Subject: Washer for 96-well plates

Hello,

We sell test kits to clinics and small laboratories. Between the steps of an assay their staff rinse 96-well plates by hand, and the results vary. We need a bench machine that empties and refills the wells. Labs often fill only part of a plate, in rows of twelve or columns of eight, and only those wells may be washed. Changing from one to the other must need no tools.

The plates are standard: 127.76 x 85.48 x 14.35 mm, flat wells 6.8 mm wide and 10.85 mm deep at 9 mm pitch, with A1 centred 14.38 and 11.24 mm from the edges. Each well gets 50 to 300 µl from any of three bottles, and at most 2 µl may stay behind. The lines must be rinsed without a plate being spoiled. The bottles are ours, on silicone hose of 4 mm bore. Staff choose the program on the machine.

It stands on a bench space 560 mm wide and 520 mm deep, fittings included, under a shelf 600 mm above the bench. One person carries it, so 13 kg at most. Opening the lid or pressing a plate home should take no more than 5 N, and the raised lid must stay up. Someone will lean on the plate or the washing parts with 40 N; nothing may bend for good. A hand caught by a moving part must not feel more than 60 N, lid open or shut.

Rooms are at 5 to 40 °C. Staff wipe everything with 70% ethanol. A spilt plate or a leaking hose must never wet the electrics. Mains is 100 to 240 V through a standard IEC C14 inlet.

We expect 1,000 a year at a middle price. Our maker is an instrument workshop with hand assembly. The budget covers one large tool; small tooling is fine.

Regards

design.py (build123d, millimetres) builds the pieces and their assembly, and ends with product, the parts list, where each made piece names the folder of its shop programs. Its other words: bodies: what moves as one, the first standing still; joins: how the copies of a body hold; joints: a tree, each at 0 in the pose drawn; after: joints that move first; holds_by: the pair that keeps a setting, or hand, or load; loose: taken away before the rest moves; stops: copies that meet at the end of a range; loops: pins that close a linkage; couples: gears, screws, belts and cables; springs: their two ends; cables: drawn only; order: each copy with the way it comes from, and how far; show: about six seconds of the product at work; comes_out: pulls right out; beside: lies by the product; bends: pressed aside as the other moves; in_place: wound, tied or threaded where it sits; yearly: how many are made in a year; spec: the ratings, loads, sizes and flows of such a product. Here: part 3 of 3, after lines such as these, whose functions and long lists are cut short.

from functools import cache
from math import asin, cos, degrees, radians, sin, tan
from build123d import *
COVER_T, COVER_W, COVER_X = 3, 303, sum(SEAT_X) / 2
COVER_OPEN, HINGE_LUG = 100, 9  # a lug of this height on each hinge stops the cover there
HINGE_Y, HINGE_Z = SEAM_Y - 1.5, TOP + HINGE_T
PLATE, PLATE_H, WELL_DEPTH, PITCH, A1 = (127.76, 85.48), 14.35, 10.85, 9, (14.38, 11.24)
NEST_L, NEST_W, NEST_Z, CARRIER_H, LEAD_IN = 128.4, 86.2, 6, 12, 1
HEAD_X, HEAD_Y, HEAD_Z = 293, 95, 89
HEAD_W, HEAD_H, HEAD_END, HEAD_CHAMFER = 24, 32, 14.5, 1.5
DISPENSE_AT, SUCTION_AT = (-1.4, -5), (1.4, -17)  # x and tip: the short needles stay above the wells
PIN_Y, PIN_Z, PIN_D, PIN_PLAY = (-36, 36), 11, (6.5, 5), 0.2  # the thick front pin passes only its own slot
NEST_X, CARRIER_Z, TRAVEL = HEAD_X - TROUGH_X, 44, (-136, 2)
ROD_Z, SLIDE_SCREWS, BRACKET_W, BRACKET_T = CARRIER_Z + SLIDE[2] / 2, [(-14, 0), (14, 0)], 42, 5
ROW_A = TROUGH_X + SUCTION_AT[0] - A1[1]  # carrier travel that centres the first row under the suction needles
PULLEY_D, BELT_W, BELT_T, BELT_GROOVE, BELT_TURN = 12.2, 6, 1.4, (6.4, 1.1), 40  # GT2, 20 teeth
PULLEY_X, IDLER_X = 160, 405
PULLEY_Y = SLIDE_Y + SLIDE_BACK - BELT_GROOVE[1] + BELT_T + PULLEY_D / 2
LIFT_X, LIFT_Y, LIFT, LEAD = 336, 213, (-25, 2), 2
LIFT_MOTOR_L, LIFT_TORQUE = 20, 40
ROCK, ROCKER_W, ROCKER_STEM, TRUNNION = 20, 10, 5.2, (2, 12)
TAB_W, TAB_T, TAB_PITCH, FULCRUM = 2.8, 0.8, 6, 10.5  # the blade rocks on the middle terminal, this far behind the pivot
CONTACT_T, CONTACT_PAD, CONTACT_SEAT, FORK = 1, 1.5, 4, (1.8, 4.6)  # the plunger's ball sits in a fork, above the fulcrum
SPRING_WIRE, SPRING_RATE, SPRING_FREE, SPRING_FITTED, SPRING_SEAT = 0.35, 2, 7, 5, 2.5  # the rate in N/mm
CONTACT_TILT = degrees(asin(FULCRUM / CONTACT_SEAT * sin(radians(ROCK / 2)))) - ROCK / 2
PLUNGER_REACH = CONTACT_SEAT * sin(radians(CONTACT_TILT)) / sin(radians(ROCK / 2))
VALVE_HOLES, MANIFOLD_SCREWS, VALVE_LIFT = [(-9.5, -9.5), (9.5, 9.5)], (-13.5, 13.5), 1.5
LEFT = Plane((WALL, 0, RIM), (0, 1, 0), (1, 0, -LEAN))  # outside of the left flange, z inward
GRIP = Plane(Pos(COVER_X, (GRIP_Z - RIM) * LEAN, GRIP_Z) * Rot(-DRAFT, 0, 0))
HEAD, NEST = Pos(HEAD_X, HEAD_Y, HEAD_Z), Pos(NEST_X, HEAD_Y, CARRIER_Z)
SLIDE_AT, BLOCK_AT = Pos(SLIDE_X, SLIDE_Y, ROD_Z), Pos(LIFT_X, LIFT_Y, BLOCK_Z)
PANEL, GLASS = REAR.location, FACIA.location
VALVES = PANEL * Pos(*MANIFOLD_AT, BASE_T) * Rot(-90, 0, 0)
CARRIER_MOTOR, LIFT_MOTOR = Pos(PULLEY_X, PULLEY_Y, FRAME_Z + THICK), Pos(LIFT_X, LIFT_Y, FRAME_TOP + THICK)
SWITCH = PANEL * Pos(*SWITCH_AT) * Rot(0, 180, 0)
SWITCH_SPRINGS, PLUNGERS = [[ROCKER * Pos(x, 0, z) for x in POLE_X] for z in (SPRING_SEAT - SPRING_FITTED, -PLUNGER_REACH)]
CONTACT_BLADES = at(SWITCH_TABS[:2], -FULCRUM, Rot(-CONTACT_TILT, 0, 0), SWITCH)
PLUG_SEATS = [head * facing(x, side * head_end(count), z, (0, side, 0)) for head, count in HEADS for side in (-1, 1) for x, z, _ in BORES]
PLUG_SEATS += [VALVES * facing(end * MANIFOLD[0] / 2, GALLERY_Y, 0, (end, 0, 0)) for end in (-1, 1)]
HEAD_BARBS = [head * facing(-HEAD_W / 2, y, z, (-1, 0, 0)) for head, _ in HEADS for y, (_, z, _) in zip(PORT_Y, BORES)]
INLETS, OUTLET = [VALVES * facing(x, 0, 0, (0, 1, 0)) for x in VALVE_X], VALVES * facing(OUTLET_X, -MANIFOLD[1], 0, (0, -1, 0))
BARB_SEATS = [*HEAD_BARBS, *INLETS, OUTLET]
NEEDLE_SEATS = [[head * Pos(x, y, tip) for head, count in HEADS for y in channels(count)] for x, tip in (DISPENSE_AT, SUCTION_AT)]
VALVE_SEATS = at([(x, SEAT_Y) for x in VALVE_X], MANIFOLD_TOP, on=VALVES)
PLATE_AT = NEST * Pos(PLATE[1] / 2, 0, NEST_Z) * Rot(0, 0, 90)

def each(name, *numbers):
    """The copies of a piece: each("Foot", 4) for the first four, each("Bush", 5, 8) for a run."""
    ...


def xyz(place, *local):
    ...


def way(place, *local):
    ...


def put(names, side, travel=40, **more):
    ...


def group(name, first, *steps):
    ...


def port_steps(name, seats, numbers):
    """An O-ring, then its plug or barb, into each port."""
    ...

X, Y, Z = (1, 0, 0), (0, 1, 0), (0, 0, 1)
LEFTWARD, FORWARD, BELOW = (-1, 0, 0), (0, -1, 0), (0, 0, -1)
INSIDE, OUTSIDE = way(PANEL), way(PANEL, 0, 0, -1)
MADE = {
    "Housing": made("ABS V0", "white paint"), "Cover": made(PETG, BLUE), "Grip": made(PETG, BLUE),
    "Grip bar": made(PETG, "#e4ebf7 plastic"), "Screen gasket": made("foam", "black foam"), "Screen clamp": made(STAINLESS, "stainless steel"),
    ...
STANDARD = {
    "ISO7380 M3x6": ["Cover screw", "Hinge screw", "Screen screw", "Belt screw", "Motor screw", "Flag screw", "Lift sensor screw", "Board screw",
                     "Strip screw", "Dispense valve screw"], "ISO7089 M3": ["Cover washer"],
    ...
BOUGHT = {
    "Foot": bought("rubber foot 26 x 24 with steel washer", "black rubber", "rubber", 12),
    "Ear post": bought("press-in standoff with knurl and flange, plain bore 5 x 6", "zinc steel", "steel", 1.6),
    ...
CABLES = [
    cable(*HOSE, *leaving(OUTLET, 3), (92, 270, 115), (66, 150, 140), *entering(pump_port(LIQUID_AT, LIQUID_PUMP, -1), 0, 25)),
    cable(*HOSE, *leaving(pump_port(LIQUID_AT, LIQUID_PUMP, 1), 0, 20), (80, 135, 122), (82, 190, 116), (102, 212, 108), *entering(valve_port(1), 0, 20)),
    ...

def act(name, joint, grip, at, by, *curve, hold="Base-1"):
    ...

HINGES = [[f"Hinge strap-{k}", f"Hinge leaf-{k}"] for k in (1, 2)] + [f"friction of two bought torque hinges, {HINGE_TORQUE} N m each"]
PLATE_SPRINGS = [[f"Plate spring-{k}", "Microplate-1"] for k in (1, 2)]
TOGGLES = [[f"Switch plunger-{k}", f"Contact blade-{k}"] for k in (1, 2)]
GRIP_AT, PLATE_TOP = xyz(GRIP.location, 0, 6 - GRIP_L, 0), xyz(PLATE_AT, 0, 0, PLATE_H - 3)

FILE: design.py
ACTS = [
    {"act": "hose on barb", "mate": "silicone hose 4 x 7", "from": 0, "to": 10, "grip": "Barb-5", "at": xyz(INLETS[0], 0, 0, 13), "hold": "Housing-1",
     "by": ["stretch of the hose over the barb's crest"], "curve": [[0, 0], [4, 18], [8, 20], [10, 25]], "source": "worked"},
    act("key press", "mains", "Rocker-1", xyz(SWITCH, 0, 6, 5), each("Switch spring", 2) + TOGGLES, (0, 4), (5, 2.4), (ROCK / 2, 0.7), (15, -1.1), (ROCK, -2.9)),
    act("open cover", "cover", "Grip-1", GRIP_AT, HINGES, (0, 3.4), (20, 3.5), (60, 3), (COVER_OPEN, 1.8)),
    act("plate in nest", "plate", "Microplate-1", PLATE_TOP, PLATE_SPRINGS, (7, -0.4), (5, -0.4), (3, 3.3), (1, 1.5), (0, 1.5)),
    act("close cover", "cover", "Grip-1", GRIP_AT, HINGES, (COVER_OPEN, 1), (68, 0), (20, -0.7), (0, -0.6)),
    act("plate out of nest", "plate", "Microplate-1", PLATE_TOP, PLATE_SPRINGS, (0, 2.3), (1, 2.3), (3, 0.5), (7, 0.5)),
    act("lift", "head", "Wash head-1", xyz(HEAD, 0, -55, HEAD_H / 2), [], (0, 1.6), (40, 1.6)),
]
SPEC = {
    "size": [502, 468, 220], "grams": 11400, "volts": 230, "watts": 80, "range_c": [5, 40], "meets": ["water", "ethanol"],
    "mates": [["Carrier-1", "SBS nest"], ["Microplate-1", "SBS plate"], ["Microplate-1", "wells 96"], ["Wash head-1", "pitch 9"], ["Short head-1", "pitch 9"]],
    "wetted": ["Wash head-1", "Short head-1", "Dispense needle-1", "Suction needle-1", "Bore plug-1", "Bore plug ring-1", "Barb-1", "Barb ring-1", "Bulkhead-1",
               "Valve manifold-1", "Valve-1", "Valve plunger-1", "Valve ring-1", "Liquid pump-1", "Dispense valve-1", "Carrier-1"],  # the hoses too
    "flows": [  # valves 2 and 3 work as valve 1 does, and hoses link these passages
        {"of": "water", "bar": 0.5, "in": xyz(INLETS[0], 0, 0, 12), "out": xyz(OUTLET, 0, 0, 12),
         "open": {"valve 1": VALVE_LIFT}, "shut": {"valve 1": 0}, "bore": 1.5},
        {"of": "water", "bar": 1, "in": xyz(HEAD_BARBS[0], 0, 0, 12), "out": xyz(NEEDLE_SEATS[0][0], 0, 0, 1), "bore": 0.6},
        {"of": "water", "bar": 0.5, "in": xyz(NEEDLE_SEATS[1][0], 0, 0, 1), "out": xyz(HEAD_BARBS[1], 0, 0, 12), "bore": 1},
    ],
    "work": [{"drive": "carrier motor", "by": "motor", "out": "carrier", "travel": TRAVEL[1] - TRAVEL[0], "newtons": 10, "rated": 280},
             {"drive": "lift motor", "by": "motor", "out": "lift", "travel": LIFT[1] - LIFT[0], "newtons": 20, "rated": LIFT_TORQUE}],
    "loads": [{"on": "Carrier-1", "newtons": 100}, {"on": "Wash head-1", "newtons": 50}, {"in": "Wash head-1", "bar": 1}],
    "acts": ACTS,
}

CLINCHED = [*each("Deck post", 2), *each("Ear post", 2), *each("Board post", 6), "Earth stud-1"]
DIP = CARRIER_Z + NEST_Z + PLATE_H - WELL_DEPTH - HEAD_Z - SUCTION_AT[1]  # lift travel to the well floors
PULLEY_RATIO, LIFT_RATIO = BELT_TURN / 360, LEAD / 360


def needles(first, last):
    return each("Dispense needle", first, last) + each("Suction needle", first, last)


def wash_row(row):
    return [{"move": {"carrier motor": (ROW_A - row * PITCH) / PULLEY_RATIO}, "seconds": 0.4},
            {"move": {"lift motor": (DIP + 0.1) / LIFT_RATIO}, "seconds": 0.4}, {"move": {"lift motor": 0}, "seconds": 0.4}]


product = {
    "name": "ELISA microplate washer, 96-well",
    "yearly": 1000,
    "pieces": {**{name: {"folder": name.lower().replace(" ", "_"), **piece} for name, piece in MADE.items()},
               **{name: {"bought": size, "material": "stainless steel", "finish": "stainless steel"} for size, names in STANDARD.items() for name in names}, **BOUGHT},
    "bodies": {
        "frame": ["Base-1"],
        "cover": ["Cover-1", "Grip-1", *each("Grip bar", 3), *each("Hinge leaf", 2), *each("Cover washer", 4), *each("Cover screw", 4)],
        "carrier": ["Slide-1", *each("Bush", 4), "Carrier bracket-1", *each("Slide screw", 2), "Carrier-1", *each("Carrier screw", 4),
                    *each("Plate spring", 4), *each("Spring screw", 4), "Belt clamp-1", *each("Belt screw", 2)],
        "plate": ["Microplate-1"],
        "pulley": ["Motor shaft-1", "Pulley-1", "Pulley set screw-1"], "idler": ["Idler-1"], "lead screw": ["Lead screw-1"],
        "lift": ["Lift block-1", *each("Bush", 5, 8), "Lead nut-1", *each("Nut screw", 2), "Lift flag-1", *each("Flag screw", 2), "Head arm-1", *each("Arm screw", 2)],
        "head": ["Wash head-1", *each("Dispense needle", 12), *each("Suction needle", 12), "Key pin-1", "Head pin-1", *each("Bore plug", 4), *each("Barb", 2),
                 *each("Bore plug ring", 4), *each("Barb ring", 2), "Head strip-1", *each("Strip screw", 2)],
        "rocker": ["Rocker-1", *each("Switch spring", 2)],
        **{f"{name.lower()} {k}": [f"{name}-{k}"] for name in ("Switch plunger", "Contact blade") for k in (1, 2)},
        **{f"plunger {k}": [f"Valve plunger-{k}"] for k in (1, 2, 3)},
    },
    "joins": [
        *[[copy, "Base-1", "press"] for copy in CLINCHED + each("Clinch nut", 15)],
        *[[copy, "Slide-1", "press"] for copy in each("Bush", 4)], *[[copy, "Lift block-1", "press"] for copy in each("Bush", 5, 8)],
        *[[copy, "Wash head-1", "press"] for copy in needles(1, 12)], *[[copy, "Short head-1", "press"] for copy in needles(13, 20)],
        *[[copy, "Deck-1", "glue"] for copy in each("Corner seal", 2)], ["Partition seal-1", "Partition-1", "glue"], ["Partition seal-1", "Base-1", "glue"],
        # The screws of both drives and all set screws also take threadlocker
        ["Grip-1", "Cover-1", "glue"], *[[copy, "Grip-1", "glue"] for copy in each("Grip bar", 3)],
        *[[copy, "Housing-1", "glue"] for copy in ("Screen gasket-1", *each("Bumper", 2))], ["Mains switch-1", "Base-1", "snap"],
    ],
    "joints": [
        {"name": "cover", "type": "hinge", "on": "frame", "moves": "cover", "at": [COVER_X, HINGE_Y, HINGE_Z], "axis": LEFTWARD, "range": [0, COVER_OPEN],
         "holds_by": ["Hinge strap-1", "Hinge leaf-1"]},
        {"name": "carrier motor", "type": "hinge", "on": "frame", "moves": "pulley", "at": xyz(CARRIER_MOTOR), "axis": Z, "range": [t / PULLEY_RATIO for t in TRAVEL]},
        {"name": "idler", "type": "hinge", "on": "frame", "moves": "idler", "at": [IDLER_X, PULLEY_Y, ROD_Z], "axis": Z},
        {"name": "carrier", "type": "slide", "on": "frame", "moves": "carrier", "at": xyz(SLIDE_AT), "axis": X, "range": TRAVEL},
        {"name": "plate", "type": "slide", "on": "carrier", "moves": "plate", "at": xyz(PLATE_AT), "axis": Z, "range": [0, 7], "loose": True,
         "after": {"cover": COVER_OPEN}},  # two springs press it sideways in its nest
        {"name": "lift motor", "type": "hinge", "on": "frame", "moves": "lead screw", "at": xyz(LIFT_MOTOR), "axis": BELOW, "range": [t / LIFT_RATIO for t in LIFT]},
        {"name": "lift", "type": "slide", "on": "frame", "moves": "lift", "at": xyz(BLOCK_AT), "axis": Z, "range": LIFT},
        {"name": "head", "type": "slide", "on": "lift", "moves": "head", "at": xyz(HEAD, HEAD_W / 2, 0, PIN_Z), "axis": Z, "range": [0, 40], "comes_out": True,
         "holds_by": "hand", "after": {"cover": COVER_OPEN}},  # it hangs by its weight, and also floats up on the well floors
        {"name": "mains", "type": "hinge", "on": "frame", "moves": "rocker", "at": xyz(SWITCH), "axis": way(SWITCH, -1, 0, 0), "range": [0, ROCK],
         "holds_by": TOGGLES[0]},
        *[{"name": f"switch plunger {k}", "type": "slide", "on": "rocker", "moves": f"switch plunger {k}", "at": xyz(place), "axis": way(place),
           "range": [0, PLUNGER_REACH + CONTACT_SEAT - FULCRUM]} for k, place in enumerate(PLUNGERS, 1)],
        *[{"name": f"contact {k}", "type": "hinge", "on": "frame", "moves": f"contact blade {k}", "at": xyz(place), "axis": way(SWITCH, *X),
           "range": [0, 2 * CONTACT_TILT]} for k, place in enumerate(CONTACT_BLADES, 1)],
        *[{"name": f"valve {k}", "type": "slide", "on": "frame", "moves": f"plunger {k}", "at": xyz(seat), "axis": way(seat), "range": [0, VALVE_LIFT],
           "holds_by": [f"Valve-{k}", f"Valve plunger-{k}"]} for k, seat in enumerate(VALVE_SEATS, 1)],  # a spring shuts it and the coil opens it
    ],
    "stops": [
        {"joint": "cover", "at": 0, "between": ["Cover-1", "Bumper-1"]}, {"joint": "cover", "at": COVER_OPEN, "between": ["Hinge leaf-1", "Hinge strap-1"]},
        *[{"joint": "carrier", "at": end, "between": ["Slide-1", f"Rod support-{k}"]} for k, end in enumerate(TRAVEL, 1)],
        *[{"joint": "lift", "at": end, "between": ["Lift block-1", "Drive frame-1"]} for end in LIFT],
        {"joint": "head", "at": 0, "between": ["Head pin-1", "Head arm-1"]},
        *[{"joint": f"valve {k}", "at": end, "between": [f"Valve plunger-{k}", other]} for k in (1, 2, 3) for end, other in ((0, "Valve manifold-1"), (VALVE_LIFT, f"Valve-{k}"))],
        *[{"joint": f"contact {k}", "at": end, "between": [f"Contact blade-{k}", other]}
          for k in (1, 2) for end, other in ((0, "Mains switch-1"), (2 * CONTACT_TILT, f"Switch terminal-{k + 2}"))],
    ],
    "loops": [{"between": [f"switch plunger {k}", f"contact blade {k}"], "at": xyz(place), "axis": way(SWITCH, *X)} for k, place in enumerate(PLUNGERS, 1)],
    "springs": [{"copy": f"Switch spring-{k}", "from": [f"switch plunger {k}", xyz(place)], "to": ["rocker", xyz(place, 0, 0, SPRING_FITTED)]}
                for k, place in enumerate(SWITCH_SPRINGS, 1)],
    "couples": [
        {"follows": "idler", "drive": "carrier motor", "between": ["Idler-1", "Pulley-1"], "belt": "Belt-1"},
        {"follows": "carrier", "drive": "carrier motor", "ratio": PULLEY_RATIO, "between": ["Belt clamp-1", "Pulley-1"],
         "belt": "Belt-1"},  # the clamp is no wheel: it ties the slide to the belt's front run
        {"follows": "lift", "drive": "lift motor", "ratio": LIFT_RATIO, "between": ["Lead nut-1", "Lead screw-1"]},
    ],
    "bends": PLATE_SPRINGS,
    "beside": ["Short head-1"],
    "cables": CABLES,
    "spec": SPEC,
    "order": [
        {"put": ["Base-1"]},
        put(CLINCHED + each("Clinch nut", 5, 9), BELOW), put(each("Clinch nut", 4), Z),
        put(each("Clinch nut", 10, 11), way(LEFT.location)), put(each("Clinch nut", 12, 15), INSIDE), put(each("Foot", 4), BELOW), put(each("Foot screw", 4), BELOW),
        put("Control board-1", Z), put(each("Board screw", 6), Z),
        group("valves", "Valve manifold-1", *port_steps("Bore plug", PLUG_SEATS, (9, 10)), *port_steps("Barb", BARB_SEATS, (5, 6, 7, 8)),
              put(each("Valve ring", 3), way(VALVES)), *[put([f"Valve-{k}", f"Valve plunger-{k}"], way(VALVES)) for k in (1, 2, 3)], put(each("Valve screw", 6), way(VALVES))),
        put([*each("Bulkhead", 3), "Level socket-1", "Mains inlet-1"], OUTSIDE), put([*each("Bulkhead nut", 3), "Socket nut-1"], INSIDE),
        {"put": ["Fan-1"], "path": [[0, -5, 0], [0, 0, 90]]},
        put(["Mains switch-1", *each("Switch terminal", 4), *each("Contact blade", 2), *each("Switch plunger", 2), *each("Switch spring", 2), "Rocker-1"], OUTSIDE),
        put("@valves", INSIDE),
        put([*each("Manifold screw", 2), *each("Inlet screw", 2), *each("Fan screw", 4)], OUTSIDE), put(each("Inlet nut", 2), INSIDE),
        *[put(f"{name}-{k}", Z, 15) for k in (1, 2) for name in ("Earth lug", "Lock washer", "Earth nut")],
        group("supply", "Supply bridge-1", put("Power supply-1", Z), put(each("Supply screw", 2), BELOW)), put("@supply", FORWARD, 60), put(each("Bridge screw", 2), Z),
        put(["Liquid pump-1", "Vacuum pump-1", "Home sensor-1"], Z, 130), put(each("Pump screw", 8), BELOW), put([*each("Pump nut", 8), *each("Sensor screw", 2)], Z),
        group("wall", "Partition-1", put("Dispense valve-1", LEFTWARD), put(each("Dispense valve screw", 2), X)), {"put": ["@wall"], "path": [[0, -50, 0], [0, 0, 130]]},
        put(each("Partition screw", 3), Z), {"put": ["Partition seal-1"], "in_place": "poured"},
        put("Deck-1", Z, 130), put(each("Deck screw", 2), Z), {"put": each("Corner seal", 2), "in_place": "poured"},
        put(each("Sensor nut", 2), BELOW),
        put("Grommet-1", X, 10),
        group("block", "Lift block-1", put(each("Bush", 5, 6), BELOW), put(each("Bush", 7, 8), Z), put("Lead nut-1", Z), put(each("Nut screw", 2), Z),
              put("Lift flag-1", LEFTWARD), put(each("Flag screw", 2), LEFTWARD)),
        group("bridge", "Drive frame-1", put("Home sensor-2", FORWARD), put(each("Lift sensor screw", 2), FORWARD), put("@block", FORWARD, 60),
              put(each("Lift rod", 2), Z, 80), put(each("Rod screw", 2), BELOW), put(["Lift motor-1", "Lead screw-1"], Z, 80), put(["Carrier motor-1", "Motor shaft-1"], Z),
              put(each("Motor screw", 8), BELOW, 10), put("Pulley-1", BELOW), put("Pulley set screw-1", X, 10),
              put("Idler post-1", BELOW), put("Idler screw-1", Z), put("Idler-1", BELOW), put("Idler clip-1", LEFTWARD, 10)),
        group("drive", "Slide-1", put(each("Bush", 2), LEFTWARD), put(each("Bush", 3, 4), X), put("Carrier bracket-1", BELOW), put(each("Slide screw", 2), Z),
              put(each("Carrier rod", 2), X, 220), put("Rod support-1", LEFTWARD), put("Rod support-2", X), put(each("Rod set screw", 4), Z),
              put("@bridge", Z), put(each("Frame screw", 4), Z), {"put": ["Belt-1"], "in_place": "wound"},
              {"put": ["Belt clamp-1"], "path": [[0, 2, 0], [0, 0, -40]]}, put(each("Belt screw", 2), Y, 7)),
        put("@drive", Z, 120), put(each("Drive screw", 4), BELOW),
        put("Carrier-1", Z), put(each("Carrier screw", 4), Z), put(each("Plate spring", 4), Z), put(each("Spring screw", 4), Z),
        put("Head arm-1", FORWARD), put(each("Arm screw", 2), FORWARD),
        group("head", "Wash head-1", put(needles(1, 12), BELOW), put(["Key pin-1", "Head pin-1"], X), put("Head strip-1", Z), put(each("Strip screw", 2), Z),
              *port_steps("Bore plug", PLUG_SEATS, (1, 2, 3, 4)), *port_steps("Barb", BARB_SEATS, (1, 2))),
        put("@head", Z, 80), put("Microplate-1", Z, 80),
        group("lid", "Cover-1", put("Grip-1", way(GRIP.location, 0, -1, 0)), put(each("Grip bar", 3), Z),
              *[put([f"Hinge strap-{k}", f"Hinge leaf-{k}"], Y) for k in (1, 2)], put(each("Cover washer", 4), BELOW), put(each("Cover screw", 4), BELOW)),
        group("case", "Housing-1", put("Screen gasket-1", way(GLASS)), put(["Screen-1", "Display-1"], way(GLASS)),
              put(each("Screen clamp", 2), way(GLASS, 0, 0, -1), 20), put(each("Screen screw", 4), way(GLASS, 0, 0, -1), 20),
              put(each("Bumper", 2), FORWARD), put("@lid", Z, 200), put(each("Hinge screw", 4), BELOW, 180)),
        put("@case", Z, 220), put(each("Case screw", 2), way(LEFT.location, 0, 0, -1)), put(each("Case screw", 3, 6), OUTSIDE), put(each("Ear screw", 2), BELOW),
        group("spare", "Short head-1", put(needles(13, 20), Z), put(["Key pin-2", "Head pin-2"], Y, 15),
              *port_steps("Bore plug", PLUG_SEATS, (5, 6, 7, 8)), *port_steps("Barb", BARB_SEATS, (3, 4))), put("@spare", Z),
    ],
    "show": [{"move": {"mains": ROCK}, "seconds": 0.2}, {"move": {"cover": COVER_OPEN}, "seconds": 1},
             {"move": {"valve 1": VALVE_LIFT}, "seconds": 0.1}, *wash_row(0), *wash_row(1), *wash_row(2),
             {"move": {"valve 1": 0, "carrier motor": 0}, "seconds": 0.5}, {"move": {"cover": 0}, "seconds": 1}],
}
